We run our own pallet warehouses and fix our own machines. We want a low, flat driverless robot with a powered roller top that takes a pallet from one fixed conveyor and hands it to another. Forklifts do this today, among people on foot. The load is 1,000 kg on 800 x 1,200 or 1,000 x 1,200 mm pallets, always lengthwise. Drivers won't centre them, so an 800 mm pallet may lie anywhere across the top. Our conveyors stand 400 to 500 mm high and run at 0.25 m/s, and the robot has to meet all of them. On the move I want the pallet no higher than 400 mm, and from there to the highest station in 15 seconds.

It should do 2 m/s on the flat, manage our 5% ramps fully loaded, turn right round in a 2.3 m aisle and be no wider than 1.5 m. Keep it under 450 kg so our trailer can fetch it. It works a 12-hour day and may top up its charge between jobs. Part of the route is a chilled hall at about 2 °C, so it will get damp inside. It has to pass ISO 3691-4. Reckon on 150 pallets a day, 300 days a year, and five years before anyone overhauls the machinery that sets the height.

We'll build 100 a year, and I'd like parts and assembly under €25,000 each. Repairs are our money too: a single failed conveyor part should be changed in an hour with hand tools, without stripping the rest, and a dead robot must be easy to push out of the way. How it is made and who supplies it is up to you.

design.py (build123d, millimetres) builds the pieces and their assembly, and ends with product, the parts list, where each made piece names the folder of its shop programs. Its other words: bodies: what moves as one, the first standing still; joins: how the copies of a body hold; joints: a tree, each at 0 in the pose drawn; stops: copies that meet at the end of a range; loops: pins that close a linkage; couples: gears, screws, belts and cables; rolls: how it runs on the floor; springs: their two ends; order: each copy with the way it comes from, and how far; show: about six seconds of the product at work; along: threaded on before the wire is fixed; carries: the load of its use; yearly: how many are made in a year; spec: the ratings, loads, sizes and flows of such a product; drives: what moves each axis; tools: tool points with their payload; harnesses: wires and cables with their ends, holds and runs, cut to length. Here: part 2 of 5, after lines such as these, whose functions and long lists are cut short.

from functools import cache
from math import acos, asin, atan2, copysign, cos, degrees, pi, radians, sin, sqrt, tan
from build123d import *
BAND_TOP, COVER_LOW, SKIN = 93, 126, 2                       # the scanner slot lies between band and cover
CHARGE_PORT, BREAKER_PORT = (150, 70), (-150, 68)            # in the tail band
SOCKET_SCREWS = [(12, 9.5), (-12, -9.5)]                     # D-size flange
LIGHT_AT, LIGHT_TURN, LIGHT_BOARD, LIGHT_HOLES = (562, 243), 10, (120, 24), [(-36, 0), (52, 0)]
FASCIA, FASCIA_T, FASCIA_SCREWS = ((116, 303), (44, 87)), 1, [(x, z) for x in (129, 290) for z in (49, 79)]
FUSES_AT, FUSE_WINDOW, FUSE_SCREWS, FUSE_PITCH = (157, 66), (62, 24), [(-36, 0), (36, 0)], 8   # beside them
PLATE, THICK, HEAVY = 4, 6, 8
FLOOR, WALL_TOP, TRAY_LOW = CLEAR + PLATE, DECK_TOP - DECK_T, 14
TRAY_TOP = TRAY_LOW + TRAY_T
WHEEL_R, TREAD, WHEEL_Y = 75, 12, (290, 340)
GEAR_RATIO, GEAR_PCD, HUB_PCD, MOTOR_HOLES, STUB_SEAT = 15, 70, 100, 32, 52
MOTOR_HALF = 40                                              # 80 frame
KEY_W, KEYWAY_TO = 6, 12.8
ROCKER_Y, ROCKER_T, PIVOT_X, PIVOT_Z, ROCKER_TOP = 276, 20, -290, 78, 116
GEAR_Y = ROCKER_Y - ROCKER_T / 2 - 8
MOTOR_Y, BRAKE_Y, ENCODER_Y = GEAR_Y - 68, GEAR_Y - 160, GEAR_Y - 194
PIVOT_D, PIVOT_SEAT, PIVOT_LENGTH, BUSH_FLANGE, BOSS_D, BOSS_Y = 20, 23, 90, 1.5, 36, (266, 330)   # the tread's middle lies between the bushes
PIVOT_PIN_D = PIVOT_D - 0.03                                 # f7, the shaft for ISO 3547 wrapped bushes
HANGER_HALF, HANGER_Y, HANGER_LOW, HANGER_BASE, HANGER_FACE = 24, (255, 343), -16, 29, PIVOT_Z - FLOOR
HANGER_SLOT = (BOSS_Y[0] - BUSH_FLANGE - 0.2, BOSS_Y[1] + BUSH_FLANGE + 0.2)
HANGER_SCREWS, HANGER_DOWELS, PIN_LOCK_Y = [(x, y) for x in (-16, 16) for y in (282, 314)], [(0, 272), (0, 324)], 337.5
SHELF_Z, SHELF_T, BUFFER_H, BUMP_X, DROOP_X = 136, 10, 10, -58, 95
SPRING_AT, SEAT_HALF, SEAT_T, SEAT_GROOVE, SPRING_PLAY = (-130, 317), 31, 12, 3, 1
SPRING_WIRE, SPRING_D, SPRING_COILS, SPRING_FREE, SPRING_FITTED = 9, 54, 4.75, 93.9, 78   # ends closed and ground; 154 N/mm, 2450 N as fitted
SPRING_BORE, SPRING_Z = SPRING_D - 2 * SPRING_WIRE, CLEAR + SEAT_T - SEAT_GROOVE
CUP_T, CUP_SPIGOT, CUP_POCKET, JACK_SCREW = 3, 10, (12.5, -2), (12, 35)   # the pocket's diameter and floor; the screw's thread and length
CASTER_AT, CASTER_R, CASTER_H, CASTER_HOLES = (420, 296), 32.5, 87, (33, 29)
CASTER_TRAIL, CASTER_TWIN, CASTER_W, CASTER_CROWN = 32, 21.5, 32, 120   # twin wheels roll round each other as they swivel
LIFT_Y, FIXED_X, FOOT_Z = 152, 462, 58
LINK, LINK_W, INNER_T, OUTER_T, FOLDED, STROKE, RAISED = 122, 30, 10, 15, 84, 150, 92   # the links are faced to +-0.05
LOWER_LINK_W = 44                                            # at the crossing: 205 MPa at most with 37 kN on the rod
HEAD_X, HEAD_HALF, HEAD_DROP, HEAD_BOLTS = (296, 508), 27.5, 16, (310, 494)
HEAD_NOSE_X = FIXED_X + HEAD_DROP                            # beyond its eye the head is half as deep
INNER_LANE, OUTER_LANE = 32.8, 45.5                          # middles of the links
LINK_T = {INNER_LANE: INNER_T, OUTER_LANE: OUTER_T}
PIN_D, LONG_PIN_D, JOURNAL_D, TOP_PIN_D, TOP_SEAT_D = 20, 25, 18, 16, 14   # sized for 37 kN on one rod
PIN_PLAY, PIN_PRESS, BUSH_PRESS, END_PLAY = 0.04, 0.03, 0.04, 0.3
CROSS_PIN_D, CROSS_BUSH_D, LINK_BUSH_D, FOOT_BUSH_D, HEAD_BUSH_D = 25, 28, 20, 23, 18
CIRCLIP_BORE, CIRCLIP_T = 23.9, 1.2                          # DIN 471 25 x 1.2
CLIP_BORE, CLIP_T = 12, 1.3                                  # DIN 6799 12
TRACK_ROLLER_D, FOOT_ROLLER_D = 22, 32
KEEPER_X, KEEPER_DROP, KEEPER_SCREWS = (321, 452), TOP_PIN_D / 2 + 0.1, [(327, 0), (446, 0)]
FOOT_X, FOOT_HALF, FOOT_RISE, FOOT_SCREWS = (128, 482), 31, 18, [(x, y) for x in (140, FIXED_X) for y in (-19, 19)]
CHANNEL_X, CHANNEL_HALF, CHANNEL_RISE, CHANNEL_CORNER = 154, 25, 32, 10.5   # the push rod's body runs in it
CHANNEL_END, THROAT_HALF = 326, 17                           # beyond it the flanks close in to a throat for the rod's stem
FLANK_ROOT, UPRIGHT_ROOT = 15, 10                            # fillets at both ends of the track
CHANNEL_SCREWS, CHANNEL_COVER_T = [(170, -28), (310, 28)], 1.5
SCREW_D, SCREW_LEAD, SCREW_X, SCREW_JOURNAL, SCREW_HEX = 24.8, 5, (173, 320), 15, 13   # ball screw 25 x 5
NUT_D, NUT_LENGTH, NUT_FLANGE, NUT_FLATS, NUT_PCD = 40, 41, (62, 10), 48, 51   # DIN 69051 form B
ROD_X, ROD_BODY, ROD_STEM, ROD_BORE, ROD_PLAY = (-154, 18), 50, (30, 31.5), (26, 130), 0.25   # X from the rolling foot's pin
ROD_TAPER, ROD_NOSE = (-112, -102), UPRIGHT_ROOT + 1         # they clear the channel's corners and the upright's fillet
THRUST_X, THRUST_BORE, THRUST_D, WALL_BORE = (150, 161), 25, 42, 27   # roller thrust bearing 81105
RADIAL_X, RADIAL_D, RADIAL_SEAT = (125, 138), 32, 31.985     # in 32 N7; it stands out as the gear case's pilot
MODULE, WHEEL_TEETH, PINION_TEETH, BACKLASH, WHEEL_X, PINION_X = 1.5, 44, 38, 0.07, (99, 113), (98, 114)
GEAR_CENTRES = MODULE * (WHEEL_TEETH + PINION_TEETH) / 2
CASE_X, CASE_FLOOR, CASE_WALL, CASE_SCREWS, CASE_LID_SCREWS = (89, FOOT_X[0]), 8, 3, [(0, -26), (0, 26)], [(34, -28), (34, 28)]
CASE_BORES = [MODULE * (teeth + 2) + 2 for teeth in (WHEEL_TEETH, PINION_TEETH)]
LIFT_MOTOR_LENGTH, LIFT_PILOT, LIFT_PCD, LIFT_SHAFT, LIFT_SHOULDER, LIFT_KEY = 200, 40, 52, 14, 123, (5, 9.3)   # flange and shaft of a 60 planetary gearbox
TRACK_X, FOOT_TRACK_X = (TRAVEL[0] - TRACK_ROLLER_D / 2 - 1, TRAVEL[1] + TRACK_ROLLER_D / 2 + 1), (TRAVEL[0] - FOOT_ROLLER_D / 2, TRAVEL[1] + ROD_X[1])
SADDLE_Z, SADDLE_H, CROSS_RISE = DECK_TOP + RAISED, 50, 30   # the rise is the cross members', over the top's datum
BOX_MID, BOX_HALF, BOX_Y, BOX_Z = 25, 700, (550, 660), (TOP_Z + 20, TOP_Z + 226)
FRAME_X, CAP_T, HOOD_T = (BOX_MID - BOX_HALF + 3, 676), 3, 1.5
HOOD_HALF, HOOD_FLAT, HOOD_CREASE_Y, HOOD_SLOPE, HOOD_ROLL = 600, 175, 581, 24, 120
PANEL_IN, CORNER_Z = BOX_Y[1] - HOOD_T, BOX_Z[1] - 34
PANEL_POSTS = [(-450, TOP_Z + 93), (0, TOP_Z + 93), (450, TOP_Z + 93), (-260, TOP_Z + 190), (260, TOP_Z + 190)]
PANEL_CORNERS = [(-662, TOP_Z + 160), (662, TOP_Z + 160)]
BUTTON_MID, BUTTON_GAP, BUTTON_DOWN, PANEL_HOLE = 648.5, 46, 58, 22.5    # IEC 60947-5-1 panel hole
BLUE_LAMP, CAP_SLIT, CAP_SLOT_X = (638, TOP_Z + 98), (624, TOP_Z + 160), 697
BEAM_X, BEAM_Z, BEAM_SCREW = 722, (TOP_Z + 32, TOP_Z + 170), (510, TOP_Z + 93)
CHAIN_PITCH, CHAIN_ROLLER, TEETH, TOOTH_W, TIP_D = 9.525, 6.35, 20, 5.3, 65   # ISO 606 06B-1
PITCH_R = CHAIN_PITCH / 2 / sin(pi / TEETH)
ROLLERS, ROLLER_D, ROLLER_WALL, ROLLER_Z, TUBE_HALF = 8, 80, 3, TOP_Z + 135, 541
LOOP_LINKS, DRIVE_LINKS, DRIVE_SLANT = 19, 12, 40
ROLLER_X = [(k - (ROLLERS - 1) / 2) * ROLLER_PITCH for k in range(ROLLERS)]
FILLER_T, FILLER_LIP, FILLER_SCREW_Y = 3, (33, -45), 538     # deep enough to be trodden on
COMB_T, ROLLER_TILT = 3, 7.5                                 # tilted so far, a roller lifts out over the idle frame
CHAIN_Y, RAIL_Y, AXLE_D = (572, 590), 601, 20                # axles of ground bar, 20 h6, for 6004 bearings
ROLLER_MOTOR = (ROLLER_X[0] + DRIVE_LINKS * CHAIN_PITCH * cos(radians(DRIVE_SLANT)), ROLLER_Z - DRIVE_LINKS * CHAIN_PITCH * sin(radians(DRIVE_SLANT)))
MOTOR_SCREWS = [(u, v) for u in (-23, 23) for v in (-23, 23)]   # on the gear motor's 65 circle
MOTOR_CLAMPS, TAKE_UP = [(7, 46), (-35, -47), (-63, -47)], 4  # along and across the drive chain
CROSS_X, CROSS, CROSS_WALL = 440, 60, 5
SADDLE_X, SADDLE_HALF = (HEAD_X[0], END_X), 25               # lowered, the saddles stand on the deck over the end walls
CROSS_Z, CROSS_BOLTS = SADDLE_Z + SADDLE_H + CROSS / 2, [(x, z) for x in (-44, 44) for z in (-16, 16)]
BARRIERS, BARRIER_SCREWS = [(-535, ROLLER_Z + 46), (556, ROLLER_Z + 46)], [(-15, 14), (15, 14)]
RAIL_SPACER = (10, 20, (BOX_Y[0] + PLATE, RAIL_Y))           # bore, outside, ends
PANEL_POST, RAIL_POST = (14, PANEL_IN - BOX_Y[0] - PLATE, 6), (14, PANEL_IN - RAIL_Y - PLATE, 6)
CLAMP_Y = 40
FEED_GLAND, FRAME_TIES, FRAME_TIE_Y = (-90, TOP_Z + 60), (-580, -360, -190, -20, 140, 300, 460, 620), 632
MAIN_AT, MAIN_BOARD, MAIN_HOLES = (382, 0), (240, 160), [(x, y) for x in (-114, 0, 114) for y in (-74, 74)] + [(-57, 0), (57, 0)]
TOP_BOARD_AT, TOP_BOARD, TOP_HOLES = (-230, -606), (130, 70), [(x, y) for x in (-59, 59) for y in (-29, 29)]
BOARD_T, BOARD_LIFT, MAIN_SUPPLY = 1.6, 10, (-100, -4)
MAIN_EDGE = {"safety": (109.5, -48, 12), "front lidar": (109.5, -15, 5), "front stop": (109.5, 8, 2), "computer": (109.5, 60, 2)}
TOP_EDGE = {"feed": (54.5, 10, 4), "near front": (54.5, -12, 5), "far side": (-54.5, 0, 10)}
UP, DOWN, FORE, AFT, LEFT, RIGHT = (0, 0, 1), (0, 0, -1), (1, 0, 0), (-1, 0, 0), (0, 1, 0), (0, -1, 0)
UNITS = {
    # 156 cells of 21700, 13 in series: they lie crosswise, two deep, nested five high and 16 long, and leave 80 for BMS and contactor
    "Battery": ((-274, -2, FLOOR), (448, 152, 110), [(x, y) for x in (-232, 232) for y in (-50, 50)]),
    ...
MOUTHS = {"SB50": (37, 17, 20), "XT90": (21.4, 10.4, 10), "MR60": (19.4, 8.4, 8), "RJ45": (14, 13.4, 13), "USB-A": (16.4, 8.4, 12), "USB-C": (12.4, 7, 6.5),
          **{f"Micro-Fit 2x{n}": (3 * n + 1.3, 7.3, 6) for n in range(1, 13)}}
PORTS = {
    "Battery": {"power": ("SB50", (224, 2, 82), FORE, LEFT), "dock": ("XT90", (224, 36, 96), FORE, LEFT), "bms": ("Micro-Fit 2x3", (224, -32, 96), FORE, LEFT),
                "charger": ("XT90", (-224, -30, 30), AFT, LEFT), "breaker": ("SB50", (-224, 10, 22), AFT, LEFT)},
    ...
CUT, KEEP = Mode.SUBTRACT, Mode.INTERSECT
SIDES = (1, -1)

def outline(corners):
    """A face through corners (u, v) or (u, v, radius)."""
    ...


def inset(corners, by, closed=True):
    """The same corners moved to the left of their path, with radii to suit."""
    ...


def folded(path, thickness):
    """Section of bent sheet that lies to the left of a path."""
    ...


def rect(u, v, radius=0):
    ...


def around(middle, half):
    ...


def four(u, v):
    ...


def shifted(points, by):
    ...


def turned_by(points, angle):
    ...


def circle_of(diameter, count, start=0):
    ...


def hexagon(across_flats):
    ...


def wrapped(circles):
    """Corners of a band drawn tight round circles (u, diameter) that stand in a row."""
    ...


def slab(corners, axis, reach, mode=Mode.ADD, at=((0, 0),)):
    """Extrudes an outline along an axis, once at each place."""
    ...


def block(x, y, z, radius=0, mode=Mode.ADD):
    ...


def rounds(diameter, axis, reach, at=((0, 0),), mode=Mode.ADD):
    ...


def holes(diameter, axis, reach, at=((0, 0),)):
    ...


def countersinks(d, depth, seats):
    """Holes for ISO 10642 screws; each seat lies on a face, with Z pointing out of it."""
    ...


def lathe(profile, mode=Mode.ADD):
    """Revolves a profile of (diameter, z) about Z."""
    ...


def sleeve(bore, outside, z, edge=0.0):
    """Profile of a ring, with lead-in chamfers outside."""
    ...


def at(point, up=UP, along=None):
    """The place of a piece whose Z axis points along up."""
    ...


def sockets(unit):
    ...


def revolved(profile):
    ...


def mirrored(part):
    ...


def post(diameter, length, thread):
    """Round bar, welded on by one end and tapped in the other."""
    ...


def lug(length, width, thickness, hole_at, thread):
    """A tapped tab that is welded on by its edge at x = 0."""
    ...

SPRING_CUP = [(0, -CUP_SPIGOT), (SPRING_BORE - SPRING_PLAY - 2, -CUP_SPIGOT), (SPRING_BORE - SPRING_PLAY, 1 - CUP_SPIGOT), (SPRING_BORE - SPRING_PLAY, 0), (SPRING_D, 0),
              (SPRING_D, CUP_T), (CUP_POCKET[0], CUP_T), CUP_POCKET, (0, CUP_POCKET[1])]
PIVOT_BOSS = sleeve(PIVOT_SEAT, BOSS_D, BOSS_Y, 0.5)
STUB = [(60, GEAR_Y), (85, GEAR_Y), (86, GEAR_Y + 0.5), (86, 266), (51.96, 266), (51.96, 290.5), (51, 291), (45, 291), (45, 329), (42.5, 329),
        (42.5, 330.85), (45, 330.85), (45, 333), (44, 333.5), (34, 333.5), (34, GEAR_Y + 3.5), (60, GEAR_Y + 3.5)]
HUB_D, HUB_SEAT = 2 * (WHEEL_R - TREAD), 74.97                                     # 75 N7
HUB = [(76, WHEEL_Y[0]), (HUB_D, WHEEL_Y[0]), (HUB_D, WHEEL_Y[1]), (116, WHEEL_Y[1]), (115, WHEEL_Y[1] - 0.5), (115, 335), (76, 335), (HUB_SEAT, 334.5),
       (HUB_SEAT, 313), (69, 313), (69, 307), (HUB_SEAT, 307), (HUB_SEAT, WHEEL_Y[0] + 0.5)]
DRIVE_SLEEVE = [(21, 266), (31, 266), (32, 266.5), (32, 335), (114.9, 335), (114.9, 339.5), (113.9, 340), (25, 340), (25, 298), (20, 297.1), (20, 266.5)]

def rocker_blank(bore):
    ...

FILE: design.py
@cache
def make_rocker_left():
    y, screws_at = around(0, ROCKER_T / 2), shifted(circle_of(GEAR_PCD, 4, 45), (0, WHEEL_R))
    with BuildPart() as rocker:
        add(rocker_blank(STUB_SEAT))
        holes(6.6, "Y", y, screws_at)
        holes(11, "Y", (y[1] - 7, y[1]), screws_at)
    return rocker.part


def make_rocker_right():
    return mirrored(make_rocker_left())


def make_pivot_boss():
    return revolved(PIVOT_BOSS)


def seat_blank():
    """Welded under its rocker; Y runs outward from the spring's axis."""
    back = ROCKER_Y - ROCKER_T / 2 - THICK - SPRING_AT[1]
    with BuildPart() as blank:
        slab([(-SEAT_HALF, back, 4), (SEAT_HALF, back, 4), (SEAT_HALF, SEAT_HALF, 20), (-SEAT_HALF, SEAT_HALF, 20)], "Z", (-SEAT_T, 0))
    return blank.part


def make_spring_seat():
    with BuildPart() as seat:
        add(seat_blank())
        lathe(sleeve(SPRING_BORE - SPRING_PLAY, SPRING_D + SPRING_PLAY, (-SEAT_GROOVE, 0)), CUT)
    return seat.part


def make_wheel_spring():
    return revolved(sleeve(SPRING_BORE, SPRING_D, (0, SPRING_FITTED)))


def make_spring_cup():
    return revolved(SPRING_CUP)


def make_jack_screw():
    d, length = JACK_SCREW
    with BuildPart() as screw:
        lathe([(0, -length), (0.9 * d, -length), (d, 0.05 * d - length), (d, 0), (0, 0)])
        slab(hexagon(d / 2), "Z", (-8, 0), CUT)
    return screw.part


def make_pivot_hanger():
    """X and Z are measured from its pin, Z toward the floor plate."""
    x = around(0, HANGER_HALF)
    with BuildPart() as hanger:
        block(x, HANGER_Y, (HANGER_LOW, HANGER_FACE))
        block(x, HANGER_SLOT, (HANGER_LOW, HANGER_BASE), mode=CUT)
        holes(PIVOT_D, "Y", HANGER_Y)
        holes(8, "Z", (HANGER_BASE, HANGER_FACE), HANGER_SCREWS + HANGER_DOWELS)
        holes(6, "Z", (HANGER_LOW, 0), [(0, PIN_LOCK_Y)])
    return hanger.part


def make_pivot_pin():
    return revolved(sleeve(0, PIVOT_PIN_D, (0, PIVOT_LENGTH), 1))


def make_stub_axle():
    with BuildPart() as stub:
        lathe(STUB)                                                                # 60 pilot of an 80 planetary flange; 6009 seats; DIN 471 groove
        holes(6.6, "Z", (GEAR_Y, 266), circle_of(GEAR_PCD, 4, 45))
    return stub.part


def make_wheel_hub():
    with BuildPart() as hub:
        lathe(HUB)
        holes(6, "Z", (321, 335), circle_of(HUB_PCD, 4))
    return hub.part


def make_tread():
    return revolved([(HUB_D, WHEEL_Y[0]), (2 * WHEEL_R, WHEEL_Y[0], 4), (2 * WHEEL_R, WHEEL_Y[1], 4), (HUB_D, WHEEL_Y[1])])


def make_drive_sleeve():
    with BuildPart() as piece:
        lathe(DRIVE_SLEEVE)
        block((0, KEYWAY_TO), around(0, KEY_W / 2), (266, 340), mode=CUT)          # DIN 6885 keyway
        holes(6.6, "Z", (335, 340), circle_of(HUB_PCD, 4))
    return piece.part


def make_hub_bearing_inner():
    return revolved(sleeve(45, 56, (0, 16)))


def make_hub_bearing_outer():
    return revolved([(56, 0.5), (66, 0.5), (66, 0), (74, 0), (75, 0.5), (75, 15.5), (74, 16), (66, 16), (66, 15.5), (56, 15.5)])


def make_hub_circlip():
    with BuildPart() as clip:
        lathe(sleeve(42.5, 51, (0, 1.75)))
        block((0, 30), (-2, 2), (0, 2), mode=CUT)
    return clip.part


def make_wheel_gearbox():
    with BuildPart() as case:
        lathe([(0, MOTOR_Y), (80, MOTOR_Y), (80, GEAR_Y), (59.96, GEAR_Y), (59.96, GEAR_Y + 3), (0, GEAR_Y + 3)])
        block(around(0, MOTOR_HALF + 0.5), around(0, MOTOR_HALF + 0.5), (MOTOR_Y, MOTOR_Y + 14), 8)
        lathe([(0, MOTOR_Y), (60, MOTOR_Y), (60, MOTOR_Y + 4), (30.2, MOTOR_Y + 4), (30.2, MOTOR_Y + 22), (64, MOTOR_Y + 22), (64, GEAR_Y - 14),
               (25.1, GEAR_Y - 14), (25.1, GEAR_Y + 3), (0, GEAR_Y + 3)], CUT)
        holes(6, "Z", (GEAR_Y - 12, GEAR_Y), circle_of(GEAR_PCD, 4, 45))
        holes(5, "Z", (MOTOR_Y, MOTOR_Y + 12), four(MOTOR_HOLES, MOTOR_HOLES))
    return case.part


def make_planet_carrier():
    with BuildPart() as carrier:
        lathe([(14.2, MOTOR_Y + 22.1), (63, MOTOR_Y + 22.1), (63, GEAR_Y - 14.1), (25, GEAR_Y - 14.1), (25, GEAR_Y + 6), (19.97, GEAR_Y + 6),
               (19.97, 295), (18, 296), (0, 296), (0, MOTOR_Y + 37), (14.2, MOTOR_Y + 37)])
        block((0, 12.5), (-2.98, 2.98), (268, 294))                                # its key
    return carrier.part


def make_sun_pinion():
    return revolved([(14, MOTOR_Y + 5), (30, MOTOR_Y + 5), (30, MOTOR_Y + 22), (14, MOTOR_Y + 22), (14, MOTOR_Y + 36), (0, MOTOR_Y + 36), (0, MOTOR_Y + 20), (14, MOTOR_Y + 20)])


def make_wheel_motor_stator():
    with BuildPart() as stator:
        block(around(0, MOTOR_HALF), around(0, MOTOR_HALF), (BRAKE_Y, MOTOR_Y), 8)
        slab(rect((-14, 14), (-14, 14), 6), "Z", (BRAKE_Y, MOTOR_Y - 8), CUT, four(MOTOR_HOLES + 7, MOTOR_HOLES + 7))
        rounds(59.96, "Z", (MOTOR_Y, MOTOR_Y + 3))
        holes(5.5, "Z", (MOTOR_Y - 8, MOTOR_Y), four(MOTOR_HOLES, MOTOR_HOLES))
        holes(47, "Z", (BRAKE_Y + 10, MOTOR_Y - 12))
        holes(15.06, "Z", (BRAKE_Y, MOTOR_Y + 3))
    return stator.part


def make_wheel_motor_rotor():
    return revolved([(0, ENCODER_Y - 14), (8, ENCODER_Y - 14), (8, ENCODER_Y + 2), (15, ENCODER_Y + 2), (15, BRAKE_Y + 10.1), (46, BRAKE_Y + 10.1), (46, MOTOR_Y - 12.1),
                     (15, MOTOR_Y - 12.1), (15, MOTOR_Y + 4), (14, MOTOR_Y + 4), (14, MOTOR_Y + 19), (0, MOTOR_Y + 19)])


def make_wheel_brake():
    return revolved(sleeve(15.2, 54, (ENCODER_Y, BRAKE_Y), 1))


def make_wheel_encoder():
    return revolved([(0, ENCODER_Y - 22), (50, ENCODER_Y - 22, 3), (50, ENCODER_Y), (8.2, ENCODER_Y), (8.2, ENCODER_Y - 16), (0, ENCODER_Y - 16)])


def make_rocker_bush():
    bore, seat = PIVOT_D + 0.05, PIVOT_SEAT + BUSH_PRESS
    return revolved([(bore, -20), (seat - 0.6, -20), (seat, -19.7), (seat, 0), (30, 0), (30, BUSH_FLANGE), (bore, BUSH_FLANGE)])


def make_bump_stop():
    return revolved([(0, -6), (6, -6), (6, 0), (20, 0), (19, BUFFER_H), (0, BUFFER_H)])


def make_caster_plate():
    z, race = (CASTER_H - HEAVY, CASTER_H), CASTER_H - 11
    with BuildPart() as plate:
        block((-42, 42), (-38, 38), z, 8)
        lathe([(0, z[0]), (62, z[0]), (62, race), (20, race), (20, race - 5), (30, race - 5), (30, race - 8), (0, race - 8)])
        holes(8, "Z", z, four(*CASTER_HOLES))
    return plate.part


def make_caster_fork():
    crown, axle, end = CASTER_H - 11, (-CASTER_TRAIL, CASTER_R), CASTER_TWIN + CASTER_W / 2
    with BuildPart() as fork:
        rounds(64, "Z", (crown - 9, crown))
        slab([(28, crown - 9), (-31, crown - 9), (axle[0] - 20, CASTER_R - 13, 12), (axle[0] + 8, CASTER_R - 13, 12)], "Y", (-5, 5))
        rounds(15, "Y", around(0, end), [axle])
        for s in SIDES:
            rounds(22, "Y", (s * (end - 2.9), s * end), [axle])
        lathe([(0, crown), (20.1, crown), (20.1, crown - 4.9), (31, crown - 4.9), (31, crown - 9), (0, crown - 9)], CUT)
    return fork.part


def make_caster_wheel():
    """Its tread is crowned, so that it scrubs little as it swivels."""
    half, fall = CASTER_W / 2, radians(5)
    ridge = CASTER_R + CASTER_CROWN * (1 / cos(fall) - 1)
    rim = ridge - half * tan(fall)
    return revolved([(15.1, -half - 0.4), (24, -half - 0.4), (24, -half), (2 * rim, -half, 5), (2 * ridge, 0, CASTER_CROWN), (2 * rim, half, 5), (50, half), (48, half - 3), (15.1, half - 3)])


# ---- Lift sets: X as on the robot, Y from the set's middle
def make_lift_foot():
    y, top, track, axis = around(0, FOOT_HALF), FOOT_Z + CHANNEL_RISE, FOOT_Z - FOOT_ROLLER_D / 2, (0, FOOT_Z)
    (back, front), (flank, upright), crown = FOOT_X, FOOT_TRACK_X, FOOT_Z + FOOT_RISE   # the flanks' ends and the upright are the hard stops
    with BuildPart() as foot:
        slab([(back, TRAY_TOP), (front, TRAY_TOP), (front, track), (flank, track, FLANK_ROOT), (flank, top), (back, top)], "Y", y)
        slab([(flank, TRAY_TOP), (front, TRAY_TOP), (front, crown), (upright, crown), (upright, track, UPRIGHT_ROOT), (flank, track)], "Y", around(0, HEAD_HALF))
        block((CHANNEL_X, CHANNEL_END), around(0, CHANNEL_HALF), (FOOT_Z - CHANNEL_RISE, top), CHANNEL_CORNER, CUT)
        block((CHANNEL_END - CHANNEL_CORNER, flank + FLANK_ROOT), around(0, THROAT_HALF), (track, top), mode=CUT)
        holes(WALL_BORE, "X", (FOOT_X[0], CHANNEL_X), [axis])
        holes(RADIAL_SEAT, "X", RADIAL_X, [axis])
        holes(THRUST_D + 0.2, "X", (THRUST_X[0], CHANNEL_X + 3), [axis])
        holes(FOOT_BUSH_D, "Y", y, [(FIXED_X, FOOT_Z)])
        holes(6, "Z", (TRAY_TOP, TRAY_TOP + 15), FOOT_SCREWS)
        holes(6, "X", (FOOT_X[0], FOOT_X[0] + 13), shifted(CASE_SCREWS, axis))
        holes(3, "Z", (top - 7, top), CHANNEL_SCREWS)
    return foot.part


def make_channel_cover():
    z = (0, CHANNEL_COVER_T)
    with BuildPart() as cover:
        block((CHANNEL_X - 4, FOOT_TRACK_X[0] - 1), around(0, FOOT_HALF + 2), z, 3)
        holes(3.4, "Z", z, CHANNEL_SCREWS)
    return cover.part


def make_lift_head():
    """Z is measured from its pins."""
    y, z = around(0, HEAD_HALF), around(0, HEAD_DROP)
    with BuildPart() as head:
        block(HEAD_X, y, z)
        block((HEAD_X[0], KEEPER_X[1] + 1), y, (-HEAD_DROP, -KEEPER_DROP), mode=CUT)
        block(TRACK_X, y, (-HEAD_DROP, TRACK_ROLLER_D / 2), mode=CUT)
        block((HEAD_NOSE_X, HEAD_X[1]), y, (-HEAD_DROP, 0), mode=CUT)
        holes(4, "Z", (-KEEPER_DROP, 9 - KEEPER_DROP), KEEPER_SCREWS)
        holes(HEAD_BUSH_D, "Y", y, [(FIXED_X, 0)])
        holes(8, "Z", z, [(x, 0) for x in HEAD_BOLTS])
    return head.part


def make_track_keeper():
    """Closes the head's track under the rolling pin, between its two rollers."""
    z = (-KEEPER_DROP - SKIN, -KEEPER_DROP)
    with BuildPart() as keeper:
        block(KEEPER_X, (-6.5, 6.5), z, 3)
        holes(4.5, "Z", z, KEEPER_SCREWS)
    return keeper.part


# Each link's thickness, its width at the crossing, and its bores from the lower end up.
LINKS = {"Inner link": (INNER_T, LINK_W, (JOURNAL_D, JOURNAL_D, TOP_SEAT_D)), "Lower inner link": (INNER_T, LOWER_LINK_W, (JOURNAL_D, CROSS_PIN_D, JOURNAL_D)),
         "Outer link": (OUTER_T, LINK_W, (LINK_BUSH_D, LINK_BUSH_D, TOP_SEAT_D)), "Lower outer link": (OUTER_T, LOWER_LINK_W, (PIN_D, CROSS_BUSH_D, LINK_BUSH_D))}
EYES = (-LINK / 2, 0, LINK / 2)

def link(thickness, width, bores):
    z, belly = around(0, thickness / 2), [(0, width)] if width > LINK_W else []
    with BuildPart() as piece:
        slab(wrapped([(EYES[0], LINK_W), *belly, (EYES[2], LINK_W)]), "Z", z)
        for x, d in zip(EYES, bores):
            holes(d, "Z", z, [(x, 0)])
    return piece.part


def make_inner_link():
    return link(*LINKS["Inner link"])


def make_outer_link():
    return link(*LINKS["Outer link"])


def make_lower_inner_link():
    return link(*LINKS["Lower inner link"])


def make_lower_outer_link():
    return link(*LINKS["Lower outer link"])


CLIP_Y = OUTER_LANE + OUTER_T / 2 + END_PLAY


def pin_half(body, seat, lane, clip=None):
    """Half of a pin's profile. The links of one lane are pressed on its seats; where the outer links turn on it, a journal and a clip's groove follow."""
    (shoulder, flush), tight, free = around(lane, LINK_T[lane] / 2), seat + PIN_PRESS, seat - PIN_PLAY
    half = [(body - PIN_PLAY, shoulder - 0.2), (body - PIN_PLAY - 0.4, shoulder), (tight, shoulder)] if body > seat else []
    if not clip:
        return half + [(tight, flush), (tight - 1, flush + 0.5), (0, flush + 0.5)]
    root, groove_end = clip[0], CLIP_Y + clip[1] + 0.1
    return half + [(tight, flush), (free, flush), (free, CLIP_Y), (root, CLIP_Y), (root, groove_end), (free, groove_end),
                   (free, CLIP_Y + 2.7), (free - 1, CLIP_Y + 3.2), (0, CLIP_Y + 3.2)]


PINS = {"Short pin": pin_half(PIN_D, JOURNAL_D, INNER_LANE), "Long pin": pin_half(LONG_PIN_D, PIN_D, OUTER_LANE),
        "Runner pin": pin_half(TOP_PIN_D, TOP_SEAT_D, INNER_LANE), "Head pin": pin_half(TOP_PIN_D, TOP_SEAT_D, OUTER_LANE),
        "Knee pin": pin_half(PIN_D, JOURNAL_D, INNER_LANE, (CLIP_BORE, CLIP_T)), "Cross pin": pin_half(CROSS_PIN_D, CROSS_PIN_D, INNER_LANE, (CIRCLIP_BORE, CIRCLIP_T))}
TRACK_ROLLER = sleeve(TOP_PIN_D, TRACK_ROLLER_D, (6.7, INNER_LANE - INNER_T / 2 - 0.2), 0.5)   # from the pin's middle
FOOT_ROLLER = sleeve(LONG_PIN_D, FOOT_ROLLER_D, (ROD_STEM[0] / 2 + 0.2, OUTER_LANE - OUTER_T / 2 - 0.2), 0.5)


def lift_pin(name):
    return revolved([(d, -z) for d, z in PINS[name][::-1]] + PINS[name])


def make_cross_pin():
    return lift_pin("Cross pin")


def make_knee_pin():
    return lift_pin("Knee pin")


def make_short_pin():
    return lift_pin("Short pin")


def make_long_pin():
    return lift_pin("Long pin")


def make_runner_pin():
    return lift_pin("Runner pin")


def make_head_pin():
    return lift_pin("Head pin")


def make_track_roller():
    return revolved(TRACK_ROLLER)


def make_foot_roller():
    return revolved(FOOT_ROLLER)


def make_link_bush():
    return revolved(sleeve(JOURNAL_D, LINK_BUSH_D + BUSH_PRESS, around(0, OUTER_T / 2)))


def make_cross_bush():
    return revolved(sleeve(CROSS_PIN_D, CROSS_BUSH_D + BUSH_PRESS, around(0, OUTER_T / 2)))


def make_cross_circlip():
    with BuildPart() as clip:
        lathe(sleeve(CIRCLIP_BORE, 30, (0, CIRCLIP_T)))
        block((0, 20), (-1.5, 1.5), (0, CIRCLIP_T), mode=CUT)
    return clip.part


def make_foot_bush():
    return revolved(sleeve(PIN_D, FOOT_BUSH_D + BUSH_PRESS, (-20, 0), 0.3))


def make_head_bush():
    return revolved(sleeve(TOP_PIN_D, HEAD_BUSH_D + BUSH_PRESS, (-15, 0), 0.3))


def make_rod_bush():
    return revolved(sleeve(LONG_PIN_D, CROSS_BUSH_D + BUSH_PRESS, around(0, ROD_STEM[0] / 2), 0.3))


def make_pin_clip():
    with BuildPart() as clip:
        lathe(sleeve(CLIP_BORE, 23, (0, CLIP_T)))
        slab([(0, -5.2), (4, -5.2), (12, -7), (12, 7), (4, 5.2), (0, 5.2)], "Z", (0, CLIP_T), CUT)
    return clip.part


# ---- Screw drives: Z is the screw's axis, measured as X on the robot, and X points to the motor
NUT_SCREWS, LIFT_MOTOR_SCREWS = circle_of(NUT_PCD, 4, 45), circle_of(LIFT_PCD, 4, 45)
ROD_SIDE = [(CHANNEL_HALF - ROD_PLAY, ROD_X[0], 0), (CHANNEL_HALF - ROD_PLAY, ROD_TAPER[0], 0), (ROD_STEM[0] / 2, ROD_TAPER[1], 8.5), (ROD_STEM[0] / 2, ROD_X[1], 0)]
ROD = ROD_SIDE + [(-x, z, radius) for x, z, radius in ROD_SIDE[::-1]]
THRUST_COLLAR = [(SCREW_JOURNAL, RADIAL_X[1]), (19, RADIAL_X[1]), (20, RADIAL_X[1] + 0.5), (20, THRUST_X[0]), (THRUST_BORE - 1, THRUST_X[0]), (THRUST_BORE - 0.02, THRUST_X[0] + 0.5),
                 (THRUST_BORE - 0.02, THRUST_X[1]), (THRUST_D, THRUST_X[1]), (THRUST_D, SCREW_X[0] - 0.5), (THRUST_D - 1, SCREW_X[0]), (SCREW_JOURNAL, SCREW_X[0])]


def make_push_rod():
    """Z is measured from its pin. The nut's flange bears on its back, and the screw's end runs up the stem."""
    back, shoulder, high = ROD_X[0], ROD_X[0] + ROD_BODY, CHANNEL_RISE - ROD_PLAY
    with BuildPart() as rod:
        slab(ROD, "Y", around(0, high))
        for s in SIDES:
            block(around(0, CHANNEL_HALF), (s * ROD_STEM[1] / 2, s * high), (shoulder, ROD_X[1]), mode=CUT)
        fillet(rod.edges().filter_by(Axis.X).group_by(Axis.Z)[-1], ROD_NOSE)
        holes(NUT_D, "Z", (back, back + NUT_LENGTH + 1))
        holes(ROD_BORE[0], "Z", (back, back + ROD_BORE[1]))
        holes(6, "Z", (back, back + 14), NUT_SCREWS)
        holes(CROSS_BUSH_D, "X", around(0, CHANNEL_HALF))
    return rod.part


def make_ball_screw():
    tip, flats = WHEEL_X[0] - 8, (WHEEL_X[0] + 2, RADIAL_X[0] + 0.5)
    with BuildPart() as screw:
        lathe([(0, tip), (11, tip), (12, tip + 0.5), (12, flats[1]), (SCREW_JOURNAL - 0.01, flats[1]), (SCREW_JOURNAL - 0.01, SCREW_X[0]),
               (SCREW_D, SCREW_X[0]), (SCREW_D, SCREW_X[1] - 1), (SCREW_D - 2, SCREW_X[1]), (0, SCREW_X[1])])
        slab(hexagon(SCREW_HEX - 0.05), "Z", flats)
    return screw.part


def make_ball_nut():
    """Z is measured from its flange's bearing face."""
    flange, thickness = NUT_FLANGE
    with BuildPart() as nut:
        lathe([(SCREW_D + 0.1, -thickness), (flange, -thickness), (flange, 0), (NUT_D - 0.03, 0), (NUT_D - 0.03, NUT_LENGTH - 1), (NUT_D - 2, NUT_LENGTH), (SCREW_D + 0.1, NUT_LENGTH)])
        block(around(0, NUT_FLATS / 2), around(0, flange), (-thickness, NUT_LENGTH), mode=KEEP)
        holes(6.6, "Z", (-thickness, 0), NUT_SCREWS)
    return nut.part


def make_thrust_collar():
    return revolved(THRUST_COLLAR)


def make_thrust_washer():
    return revolved(sleeve(THRUST_BORE + 1, THRUST_D, (THRUST_X[0], THRUST_X[0] + 3), 0.3))


def make_thrust_rollers():
    """The cage of rollers with the shaft's washer."""
    low, high = THRUST_X[0] + 3, THRUST_X[1] - 3
    return revolved([(THRUST_BORE, low), (THRUST_D - 1, low), (THRUST_D - 1, high), (THRUST_D, high), (THRUST_D, THRUST_X[1]), (THRUST_BORE, THRUST_X[1])])


RADIAL_W = RADIAL_X[1] - RADIAL_X[0]
SCREW_BALLS = [(20, 2.5), (22, 2.5), (22, RADIAL_W - 2.5), (20, RADIAL_W - 2.5)]   # the balls, which tie the rings together


def make_screw_bearing_inner():
    return revolved([(SCREW_JOURNAL, 0), (20, 0), *SCREW_BALLS, (20, RADIAL_W), (SCREW_JOURNAL, RADIAL_W)])


def make_screw_bearing_outer():
    return revolved(sleeve(20, RADIAL_D, (0, RADIAL_W), 0.3) + SCREW_BALLS[::-1])


def gear_blank(teeth, face, bore, hub_end):
    tip = MODULE * (teeth + 2)
    return [(bore, face[0]), (tip, face[0]), (tip, face[1]), (28, face[1]), (28, hub_end - 2), (19.5, hub_end - 2), (19.5, hub_end), (bore, hub_end)]


WHEEL_BLANK, PINION_BLANK = gear_blank(WHEEL_TEETH, WHEEL_X, SCREW_HEX - 0.2, RADIAL_X[0]), gear_blank(PINION_TEETH, PINION_X, LIFT_SHAFT, LIFT_SHOULDER)


def cut_teeth(teeth, face):
    pitch_r = MODULE * teeth / 2
    base_r, root_r = pitch_r * cos(radians(20)), pitch_r - 1.25 * MODULE
    involute = lambda radius: tan(acos(min(base_r / radius, 1))) - acos(min(base_r / radius, 1))
    half_gap = lambda radius: degrees((pi * MODULE / 2 + BACKLASH) / 2 / pitch_r + involute(radius) - involute(pitch_r))
    left, right = ([turned_by([(radius, 0)], s * half_gap(radius))[0] for radius in (root_r, pitch_r, pitch_r + 1.1 * MODULE)] for s in SIDES)
    with BuildSketch(Plane.XY.offset(face[0]), mode=Mode.PRIVATE) as gap:
        with BuildLine():
            ThreePointArc(*left)
            Line(left[2], right[2])
            ThreePointArc(*right)
            Line(right[0], left[0])
        make_face()
    extrude([Rot(0, 0, (k + 0.5) * 360 / teeth) * gap.sketch.face() for k in range(teeth)], face[1] - face[0], dir=UP, mode=CUT)


def make_screw_wheel():
    with BuildPart() as wheel:
        lathe(WHEEL_BLANK)
        cut_teeth(WHEEL_TEETH, WHEEL_X)
        slab(hexagon(SCREW_HEX), "Z", (WHEEL_X[0], RADIAL_X[0]), CUT)
    return wheel.part


def make_lift_pinion():
    with BuildPart() as pinion:
        lathe(PINION_BLANK)
        cut_teeth(PINION_TEETH, PINION_X)
        block((0, LIFT_KEY[1]), around(0, LIFT_KEY[0] / 2), (PINION_X[0], LIFT_SHOULDER), mode=CUT)   # DIN 6885 keyway
    return pinion.part


CASE = wrapped([(u, bore + 2 * CASE_WALL) for u, bore in zip((0, GEAR_CENTRES), CASE_BORES)])


def make_gear_case():
    with BuildPart() as case:
        slab(CASE, "Z", CASE_X)
        for u, bore, pilot in zip((0, GEAR_CENTRES), CASE_BORES, (RADIAL_D, LIFT_PILOT)):
            holes(bore, "Z", (CASE_X[0], CASE_X[1] - CASE_FLOOR), [(u, 0)])
            holes(pilot, "Z", CASE_X, [(u, 0)])
        holes(6.6, "Z", CASE_X, CASE_SCREWS)
        holes(5.5, "Z", CASE_X, shifted(LIFT_MOTOR_SCREWS, (GEAR_CENTRES, 0)))
        holes(4, "Z", (CASE_X[0], CASE_X[0] + 10), CASE_LID_SCREWS)
    return case.part


def make_gear_case_lid():
    z = (CASE_X[0] - SKIN, CASE_X[0])
    with BuildPart() as lid:
        slab(CASE, "Z", z)
        holes(4.5, "Z", z, CASE_LID_SCREWS)
    return lid.part


def make_lift_motor():
    flange, tail = CASE_X[1], CASE_X[1] + LIFT_MOTOR_LENGTH
    with BuildPart() as case:
        lathe([(17.1, flange - 3), (LIFT_PILOT - 1, flange - 3), (LIFT_PILOT - 0.03, flange - 2.5), (LIFT_PILOT - 0.03, flange), (60, flange), (60, flange + 59), (56, flange + 59),
               (56, tail), (0, tail), (0, flange + 28), (40, flange + 28), (40, flange + 18), (17.1, flange + 18)])
        for start, end in ((60, 77), (78, 137), (138, 167), (168, LIFT_MOTOR_LENGTH)):   # the gearbox's flange, the motor, its brake, and encoder and driver
            block((-30, 30), (-30, 30), (flange + start, flange + end), 7)
        block((-9, 9), (30, 46), (tail - 22, tail - 2), 2)                         # its lead's outlet
        holes(5, "Z", (flange, flange + 10), LIFT_MOTOR_SCREWS)
    return case.part


def make_lift_motor_shaft():
    flange, tip = CASE_X[1], PINION_X[0] + 0.5
    with BuildPart() as shaft:
        lathe([(6, tip), (LIFT_SHAFT - 1, tip), (LIFT_SHAFT - 0.02, tip + 0.5), (LIFT_SHAFT - 0.02, LIFT_SHOULDER), (17, LIFT_SHOULDER), (17, flange + 18.1),
               (39, flange + 18.1), (39, flange + 27.9), (0, flange + 27.9), (0, tip + 14), (6, tip + 14)])
        block((4, LIFT_KEY[1] - 0.3), around(0, LIFT_KEY[0] / 2 - 0.02), (tip + 2, LIFT_SHOULDER - 2))   # its key
    return shaft.part


# ---- Roller top
def make_saddle():
    with BuildPart() as saddle:
        block(SADDLE_X, around(0, SADDLE_HALF), (0, SADDLE_H))
        block(SADDLE_X, around(0, SADDLE_HALF - THICK), (THICK, SADDLE_H), mode=CUT)
        holes(9, "Z", (0, THICK), [(x, 0) for x in HEAD_BOLTS])
    return saddle.part


def make_cross_member():
    section = rect(around(0, CROSS / 2), around(0, CROSS / 2), 2 * CROSS_WALL)
    with BuildPart() as tube:
        slab(section, "Y", around(0, BOX_Y[0] - HEAVY))
        slab(inset(section, CROSS_WALL), "Y", around(0, BOX_Y[0]), CUT)
        holes(3, "Z", (-CROSS / 2, 0), [(0, 14 - CLAMP_Y)])
    return tube.part


def make_cross_flange():
    z = around(0, HEAVY / 2)
    with BuildPart() as flange:
        block((-56, 56), (-33, 33), z, 4)
        holes(36, "Z", z)
        holes(8, "Z", z, CROSS_BOLTS)
    return flange.part


def cross_bolts():
    return [spot for s in SIDES for spot in shifted(CROSS_BOLTS, (s * CROSS_X, CROSS_Z))]


def barrier_screws():
    return [spot for barrier in BARRIERS for spot in shifted(BARRIER_SCREWS, barrier)]


def round_motor(points):
    return shifted(turned_by(points, -DRIVE_SLANT), ROLLER_MOTOR)


def side_frame(side):
    """What both frames share: the section, and the holes for cross members, light barriers, cover posts and cable ties."""
    y, low = (side * BOX_Y[0], side * (BOX_Y[0] + PLATE)), BOX_Z[0]
    section = folded([(BOX_Y[0], BOX_Z[1] - HOOD_T), (BOX_Y[0], low, 2 * PLATE), (PANEL_IN - 0.5, low)], PLATE)
    slab([(side * u, *rest) for u, *rest in section], "X", FRAME_X)
    holes(9, "Y", y, cross_bolts())
    holes(28, "Y", y, [(-CROSS_X, CROSS_Z)])
    holes(6, "Y", y, shifted(PANEL_POSTS, (BOX_MID, 0)))
    holes(3, "Y", y, barrier_screws())
    slab(rect((-20, 20), (-4, 4), 4), "Y", y, CUT, BARRIERS)
    slab(rect((-5, 5), (-2.5, 2.5), 2), "Z", (low, low + PLATE), CUT, [(x, side * FRAME_TIE_Y + gap) for x in FRAME_TIES for gap in (-7, 7)])
    return y


def make_drive_frame():
    with BuildPart() as frame:
        y = side_frame(1)
        holes(TIP_D + 5, "Y", y, [(x, ROLLER_Z) for x in ROLLER_X])
        holes(32, "Y", y, [ROLLER_MOTOR])
        slab(turned_by(rect(around(0, 4.5 + TAKE_UP), (-4.5, 4.5), 4.5), -DRIVE_SLANT), "Y", y, CUT, round_motor(MOTOR_CLAMPS))   # chain tension
    return frame.part


def make_idle_frame():
    with BuildPart() as frame:
        y = side_frame(-1)
        holes(11, "Y", y, [(x, ROLLER_Z) for x in ROLLER_X])
        holes(16.2, "Y", y, [FEED_GLAND])
        holes(3, "Z", (BOX_Z[0], BOX_Z[0] + PLATE), shifted(TOP_HOLES, TOP_BOARD_AT))
    return frame.part


def make_motor_plate():
    """Slides with the gear motor along X, away from the first roller; its three clamp screws stand clear of chains and sprockets."""
    y = (-THICK, 0)
    with BuildPart() as plate:
        slab([(-73, -57, 10), (-25, -57, 10), (40, -32, 34), (40, 22, 20), (15, 56, 10), (-4, 56, 10), (-40, 22, 30), (-73, -42, 10)], "Y", y)
        holes(28, "Y", y)
        holes(8, "Y", y, MOTOR_CLAMPS)
        countersinks(6, THICK, [at((x, 0, z), LEFT) for x, z in MOTOR_SCREWS])
    return plate.part


def make_axle_comb():
    """Welded inside the idle frame: each axle lies in its notch until it is screwed."""
    y = around(0, COMB_T / 2)
    with BuildPart() as comb:
        slab(rect((ROLLER_X[0] - 24, ROLLER_X[-1] + 24), (-34, -20)), "Y", y)
        slab([(-24, -20), (24, -20), (24, 6, 2), (17, 6), (13.2, 0), (13.2, -13.2, 13.2), (-13.2, -13.2, 13.2), (-13.2, 0), (-17, 6), (-24, 6, 2)], "Y", y,
             at=[(x, 0) for x in ROLLER_X])
    return comb.part


def make_filler_lug():
    return lug(20, 56, THICK, BOX_Y[0] - FILLER_SCREW_Y, 5)


def make_axle_rail():
    y, low = (0, PLATE), BOX_Z[0] + PLATE
    with BuildPart() as rail:
        slab([(-655, low), (655, low), (655, ROLLER_Z + 17, 8), (-655, ROLLER_Z + 17, 8)], "Y", y)
        for reach in ((-637, -499), (-350, -200), (-170, -20), (70, 200), (230, 350)):   # hand holes
            slab(rect(reach, (low - 20, ROLLER_Z - 28), 10), "Y", y, CUT)
        holes(11, "Y", y, [(x, ROLLER_Z) for x in ROLLER_X])
        holes(9, "Y", y, cross_bolts())
        holes(28, "Y", y, [(-CROSS_X, CROSS_Z)])
    return rail.part


def make_rail_spacer():
    return revolved(sleeve(*RAIL_SPACER))


def make_panel_post():
    return post(*PANEL_POST)


def make_rail_post():
    return post(*RAIL_POST)


CAP = [(BOX_Y[0], BOX_Z[0]), (PANEL_IN, BOX_Z[0]), (PANEL_IN, CORNER_Z), (HOOD_CREASE_Y, BOX_Z[1]), (BOX_Y[0], BOX_Z[1])]


@cache
def make_front_cap_left():
    front = BOX_MID + BOX_HALF
    with BuildPart() as cap:
        slab(folded([(FRAME_X[1], BOX_Y[0]), (front, BOX_Y[0], 2 * CAP_T), (front, PANEL_IN)], CAP_T), "Z", BOX_Z)
        slab([CAP[2], (PANEL_IN, BOX_Z[1]), CAP[3]], "X", (front - CAP_T, front), CUT)
        holes(12.2, "X", (front - CAP_T, front), [BLUE_LAMP])
        slab(rect((-2, 2), (-7, 7), 1), "X", (front - CAP_T, front), CUT, [CAP_SLIT])
        slab(rect((-15, 15), (-4, 4), 4), "Y", (BOX_Y[0], BOX_Y[0] + CAP_T), CUT, [(CAP_SLOT_X, BARRIERS[1][1])])
    return cap.part


def make_front_cap_right():
    return mirrored(make_front_cap_left())


def make_rear_cap():
    with BuildPart() as cap:
        slab(CAP, "X", around(0, CAP_T / 2))
    return cap.part


def button_seat(x):
    """A place on the sloping face of a button plate."""
    return Pos(x, HOOD_CREASE_Y, BOX_Z[1] - 3) * Rot(-HOOD_SLOPE, 0, 0) * Pos(0, BUTTON_DOWN, 0)


def make_button_plate():
    top, run, half = BOX_Z[1] - 3, PANEL_IN - 0.5 - HOOD_CREASE_Y, BOX_HALF - CAP_T - BUTTON_MID
    with BuildPart() as plate:
        path = [(HOOD_CREASE_Y + run, top - run * tan(radians(HOOD_SLOPE))), (HOOD_CREASE_Y, top, 2 * CAP_T), (BOX_Y[0] + PLATE, top)]
        slab(folded(path, CAP_T), "X", around(0, half))
        slab(circle_of(10, 4), "Z", (top - CAP_T, top), CUT, [(s * half, BOX_Y[0] + PLATE) for s in SIDES])   # clears the cap's bend
        with Locations(*[button_seat(s * BUTTON_GAP / 2) for s in SIDES]):
            Cylinder(PANEL_HOLE / 2, 10, mode=CUT)
    return plate.part


def make_panel_lug():
    return lug(45, 20, THICK, BOX_HALF - CAP_T - PANEL_CORNERS[1][0], 6)


def make_beam_lug():
    return lug(54, 50, THICK, BOX_Y[0] - BEAM_SCREW[0], 6)


def make_hood():
    """Top skin of a housing: level in the middle, its outer corners rolled down along two slanting lines."""
    slant = degrees(atan2(BOX_Y[1] - HOOD_CREASE_Y, HOOD_HALF - HOOD_FLAT))
    section = [(-200, 0), (0, 0, HOOD_ROLL), (150, -150 * tan(radians(HOOD_SLOPE))), (150, -100), (-200, -100)]
    with BuildPart() as buck:
        block(around(0, HOOD_HALF - 0.5), (BOX_Y[0], PANEL_IN), (BOX_Z[1] - 60, BOX_Z[1] + 1))
        for s in SIDES:
            crease = Pos(s * HOOD_HALF, HOOD_CREASE_Y, BOX_Z[1]) * Rot(0, 0, -s * slant)
            extrude(crease * (Plane.YZ * outline([(-400, 0), *section[1:-1], (-400, -100)])), 1400, both=True, mode=KEEP)
    with BuildPart() as hood:
        add(Solid.thicken(Shell([face for face in buck.faces() if face.normal_at().Z > 0.5]), -HOOD_T))
    return hood.part


def make_housing_panel():
    y = around(0, HOOD_T / 2)
    half = [(BOX_HALF, BOX_Z[0], 2), (BOX_HALF, CORNER_Z, 2), (HOOD_HALF, CORNER_Z), (HOOD_FLAT + 8, BOX_Z[1], 3400)]
    with BuildPart() as panel:
        slab(half + [(-x, *rest) for x, *rest in half[::-1]], "Y", y)
        holes(7, "Y", y, PANEL_POSTS + PANEL_CORNERS)
    return panel.part


def make_blue_beam():
    """Its upper flange ends 4 mm from the first roller, so that no finger is drawn in."""
    low, top = BEAM_Z
    with BuildPart() as beam:
        slab(folded([(BEAM_X - 50, low), (BEAM_X, low, 2 * SKIN), (BEAM_X, top, 2 * SKIN), (BEAM_X - 59, top)], SKIN), "Y", around(0, BOX_Y[0] - 3))
        holes(7, "X", (BEAM_X - SKIN, BEAM_X), [(s * BEAM_SCREW[0], BEAM_SCREW[1]) for s in SIDES])
    return beam.part


def make_filler_plate():
    x, z = FILLER_LIP
    with BuildPart() as plate:
        slab(folded([(x, z), (59, 0, 7), (-59, 0, 7), (-x, z)], FILLER_T), "Y", around(0, BOX_Y[0] - 1))
        holes(6, "Z", (-FILLER_T, 0), [(0, s * FILLER_SCREW_Y) for s in SIDES])
    return plate.part


# Hubs: Z runs outward from the roller's middle; 6004 seats
PLUG_D, HUB_END, HEAD_END = ROLLER_D - 2 * ROLLER_WALL - 0.2, BOX_Y[0] - 5, RAIL_Y - 5
ROLLER_SEAT = 41.985                                                               # 42 N7
PLUG = [(36, TUBE_HALF - 14), (PLUG_D - 2, TUBE_HALF - 14), (PLUG_D, TUBE_HALF - 13), (PLUG_D, TUBE_HALF), (ROLLER_D - 1, TUBE_HALF), (ROLLER_D - 1, HUB_END)]
IDLE_HUB = PLUG + [(43, HUB_END), (ROLLER_SEAT, HUB_END - 0.5), (ROLLER_SEAT, HUB_END - 12), (36, HUB_END - 12)]
RIMS = [corner for y in CHAIN_Y for corner in ((50, y - TOOTH_W / 2), (TIP_D, y - TOOTH_W / 2), (TIP_D, y + TOOTH_W / 2), (50, y + TOOTH_W / 2))]
SPROCKET_HUB = PLUG + [(50, HUB_END), *RIMS, (50, HEAD_END), (43, HEAD_END), (ROLLER_SEAT, HEAD_END - 0.5), (ROLLER_SEAT, HEAD_END - 12), (36, HEAD_END - 12)]
AXLE_SPACER = sleeve(20.2, 26, (0, 4.6))                                         # leaves the roller 0.8 of end float
AXLE = (-BOX_Y[0], RAIL_Y)                                                         # ground bar h6: the standing inner rings slide on it
BALL_ROW = [(27, 3), (30, 3), (30, 9), (27, 9)]                                    # the balls, which tie the rings together
SEAT_R = 3.25
TOOTH_GAP = [(PITCH_R - CHAIN_ROLLER / 2 - SEAT_R + run, side * run * tan(pi / 6), SEAT_R * (not run)) for run, side in ((0, 0), (19, -1), (19, 1))]


def make_roller_tube():
    return revolved(sleeve(ROLLER_D - 2 * ROLLER_WALL, ROLLER_D, around(0, TUBE_HALF)))


def make_idle_hub():
    return revolved(IDLE_HUB)


def make_sprocket_hub():
    with BuildPart() as hub:
        lathe(SPROCKET_HUB)
        for k in range(TEETH):
            slab(turned_by(TOOTH_GAP, 360 * k / TEETH), "Z", (CHAIN_Y[0] - 4, CHAIN_Y[1] + 4), CUT)
    return hub.part


def make_roller_axle():
    with BuildPart() as axle:
        rounds(AXLE_D, "Z", AXLE)
        holes(10, "Z", (AXLE[0], AXLE[0] + 26))
        holes(10, "Z", (AXLE[1] - 26, AXLE[1]))
    return axle.part


def make_axle_spacer():
    return revolved(AXLE_SPACER)


def make_roller_bearing_inner():
    return revolved([(20, 0), (27, 0), *BALL_ROW, (27, 12), (20, 12)])


def make_roller_bearing_outer():
    return revolved(sleeve(27, 42, (0, 12), 0.3) + BALL_ROW[::-1])


def chain(links):
    """A closed roller chain round two sprockets that stand so many links apart along X; its side plates are two bands."""
    length = links * CHAIN_PITCH
    wrap = circle_of(2 * PITCH_R, TEETH, 90)
    pins = wrap[:TEETH // 2 + 1] + shifted(wrap[TEETH // 2:] + wrap[:1], (length, 0)) + [(k * CHAIN_PITCH, s * PITCH_R) for k in range(1, links) for s in SIDES]
    with BuildPart() as loop:
        for s in SIDES:
            for radius, mode in ((PITCH_R + 4.1, Mode.ADD), (PITCH_R - 4.1, CUT)):
                slab(rect((-radius, length + radius), (-radius, radius), radius), "Z", (s * 2.9, s * 5.5), mode)
        rounds(CHAIN_ROLLER - 0.04, "Z", (-2.9, 2.9), pins)
    return loop.part


def make_roller_chain():
    return chain(LOOP_LINKS)


def make_drive_chain():
    return chain(DRIVE_LINKS)


def make_roller_gearmotor():
    """Z runs outward from its flange."""
    with BuildPart() as case:
        lathe([(0, -260), (72, -260), (76, -258), (76, -205), (72, -205), (72, -202), (78, -202), (78, -98), (80, -96), (80, 0), (19.1, 0), (19.1, -20),
               (40, -20), (40, -30), (0, -30)])
        rounds(12, "Z", (-272, -260))
        holes(6, "Z", (-14, 0), MOTOR_SCREWS)
    return case.part


def make_gearmotor_shaft():
    with BuildPart() as shaft:
        lathe([(0, -29.9), (39, -29.9), (39, -20.1), (19, -20.1), (19, 48), (17, 49), (0, 49)])
        block((0, 12), (-2.98, 2.98), (24, 47))                                    # its key
    return shaft.part


def make_motor_sprocket():
    with BuildPart() as sprocket:
        lathe([(19.04, -TOOTH_W / 2), (TIP_D, -TOOTH_W / 2), (TIP_D, TOOTH_W / 2), (42, TOOTH_W / 2), (42, 20), (19.04, 20)])
        for k in range(TEETH):
            slab(turned_by(TOOTH_GAP, 360 * k / TEETH), "Z", (-4, 4), CUT)
        block((0, 12.3), (-3, 3), (-4, 20), mode=CUT)
        holes(6, "X", (10, 22), [(0, 13)])
    return sprocket.part


# ---- Boards and electrical units
def board(size, fixing, edge_sockets=()):
    with BuildPart() as pcb:
        block(around(0, size[0] / 2), around(0, size[1] / 2), (0, BOARD_T))
        holes(3.2, "Z", (0, BOARD_T), fixing)
        for x, y, row in edge_sockets:                                             # their pegs
            pegs = [s * (1.5 * row - 3.64) for s in SIDES] if row > 3 else [0]
            holes(3, "Z", (0, BOARD_T), [(x + (5.82 if x > 0 else -5.82), y + peg) for peg in pegs])
    return pcb.part


def make_main_board():
    with BuildPart() as pcb:
        add(board(MAIN_BOARD, MAIN_HOLES, MAIN_EDGE.values()))
        holes(1.8, "Z", (0, BOARD_T), shifted([(13.88, -5.62)], MAIN_SUPPLY))      # peg of the Mega-Fit socket
    return pcb.part


def make_top_board():
    return board(TOP_BOARD, TOP_HOLES, TOP_EDGE.values())


def make_light_board():
    return board(LIGHT_BOARD, LIGHT_HOLES)


def unit_case(name, hole=4.5, fins=0):
    """Case of a bought unit on its foot plate, with its sockets."""
    _, (length, width, height), screws = UNITS[name]
    reach = [max(size / 2, max(abs(spot[k]) for spot in screws) + hole + 1) for k, size in enumerate((length, width))]
    with BuildPart() as case:
        block(around(0, length / 2), around(0, width / 2), (0, height), 3)
        block(around(0, reach[0]), around(0, reach[1]), (0, 4), 3)
        holes(hole, "Z", (0, 4), screws)
        if fins:
            slab(rect((-1.5, 1.5), around(0, width / 2 - 5)), "Z", (height - 3, height), CUT, [((k - (fins - 1) / 2) * 6, 0) for k in range(fins)])
        sockets(name)
    return case.part


def make_battery():
    return unit_case("Battery", 6.6)

def make_battery_breaker():
    """Its toggle stands 5 out of the tail band, with room for a finger beside it in the slot."""
    z = BREAKER_PORT[1] - FLOOR
    with BuildPart() as breaker:
        add(unit_case("Battery breaker", hole=4))
        rounds(16, "X", (-29, -24), [(0, z)])
        slab([(-29, 3), (-29, -5), (-48, -7.5, 2), (-49, -2.5, 2)], "Z", around(z, 3.5))
    return breaker.part


def make_fuse_panel():
    wide, high = FUSE_WINDOW
    with BuildPart() as holder:
        block(around(0, wide / 2), around(0, high / 2), (-22, SKIN + 1), 1)
        block(around(0, wide / 2 + 10), around(0, high / 2 + 2), (-6, 0), 3)
        holes(3, "Z", (-6, 0), FUSE_SCREWS)
        slab(rect((-1.9, 1.9), (-5.5, 5.5), 0.5), "Z", (SKIN + 1, 12), at=[(k * FUSE_PITCH, 0) for k in range(-3, 4)])   # mini blade fuses, ISO 8820-3
    return holder.part


def make_fan_heater():
    with BuildPart() as heater:
        add(unit_case("Fan heater"))
        slab(rect((-1.5, 1.5), (10, 30)), "X", (-22, 22), CUT, [(y, 0) for y in range(-12, 13, 6)])
    return heater.part


def make_fuse_holder():
    return unit_case("Fuse holder")


def make_contactor():
    return unit_case("Contactor")


def make_pre_charge_resistor():
    return unit_case("Pre-charge resistor")


def make_wheel_driver():
    return unit_case("Wheel driver")


def make_computer():
    return unit_case("Computer", fins=11)


def make_safety_controller():
    return unit_case("Safety controller")


def make_loudspeaker():
    with BuildPart() as speaker:
        add(unit_case("Loudspeaker"))
        holes(34, "X", (-12, -8), [(0, 26)])
    return speaker.part


def make_radio():
    with BuildPart() as radio:
        add(unit_case("Radio", 5.5))
        rounds(8, "Y", (-86, -32), [(-20, 11), (-4, 11)])                          # aerials
    return radio.part


def make_stop_collar():
    return revolved([(0, -10), (22, -10), (22, 0), (30, 0), (30, 2), (22, 10), (0, 10)])


def make_stop_cap():
    return revolved([(0, 10), (19, 10), (21, 14), (30, 16), (30, 25, 3), (0, 26)])


def make_stop_contacts():
    return revolved([(0, -34), (26, -34), (26, -8), (30, -8), (30, 0), (22, 0), (22, -10), (0, -10)])


def make_red_lamp():
    return revolved([(0, -28), (22, -28), (22, 0), (34, 0), (34, 6), (32, 6), (32, 24, 14), (0, 25)])


def make_lamp_nut():
    return revolved(sleeve(22, 29, (0, 6), 0.5))


def make_blue_lamp():
    return revolved([(0, -22), (12, -22), (12, 0), (16, 0), (16, 5, 4), (0, 6)])


def make_blue_spot():
    return revolved([(0, -12), (8, -12), (8, 0), (16, 0), (16, 12.5, 4), (0, 13)])


def barrier_plate():
    slab(rect((-20, 20), (-6, 20), 3), "Y", (0, 4))
    holes(3.4, "Y", (0, 4), BARRIER_SCREWS)


def make_light_barrier():
    with BuildPart() as sensor:
        barrier_plate()
        slab(rect((-10, 10), (-6, 20), 2), "Y", (0, 22))
    return sensor.part


def make_reflector():
    with BuildPart() as reflector:
        barrier_plate()
    return reflector.part


def make_key_switch():
    with BuildPart() as switch:
        lathe([(0, -26), (16, -26), (16, 0), (22, 0), (20, 4), (0, 4)])
        block((-1, 1), (-5, 5), (-6, 4), mode=CUT)
    return switch.part


def make_push_button():
    return revolved([(0, -26), (16, -26), (16, 0), (19, 0), (18, 2), (13, 2), (13, 3.5), (0, 3.5)])


def make_rocker_switch():
    with BuildPart() as switch:
        block((-10.95, 10.95), (-14.95, 14.95), (-22, 0))
        block((-12.5, 12.5), (-17, 17), (0, 2), 2)
        slab([(-12, 2), (12, 2), (12, 7), (0, 4), (-12, 4)], "X", (-9, 9))
        slab([(-15.4, -SKIN - FASCIA_T), (15.4, -SKIN - FASCIA_T), (14.9, -8), (-14.9, -8)], "X", (-4, 4))   # snap arms
    return switch.part


def make_tow_inlet():
    return revolved([(0, -13), (6.5, -13), (6.5, -8), (8, -8), (8, 0), (10, 0), (10, 2), (5.6, 2), (5.6, -7), (2, -7), (2, 0), (0, 0)])


def make_charge_socket():
    with BuildPart() as socket:
        block((-15.5, 15.5), (-13, 13), (0, 2.5), 3)
        rounds(23.6, "Z", (-26, 0))
        lathe(sleeve(10, 20, (-14, 2.5)), CUT)
        holes(3.4, "Z", (0, 2.5), SOCKET_SCREWS)
    return socket.part


def feed_through(name):
    """D-size coupler with a socket at each end."""
    wide, high, deep = MOUTHS[PORTS[name]["back"][0]]
    with BuildPart() as socket:
        block((-15.5, 15.5), (-13, 13), (0, 2.5), 3)
        rounds(23.6, "Z", (-26, 0))
        block(around(0, wide / 2), around(0, high / 2), (2.5 - deep, 2.5), mode=CUT)
        holes(3.4, "Z", (0, 2.5), SOCKET_SCREWS)
        sockets(name)
    return socket.part


def make_ethernet_socket():
    return feed_through("Ethernet socket")


def make_usb_socket():
    return feed_through("USB socket")
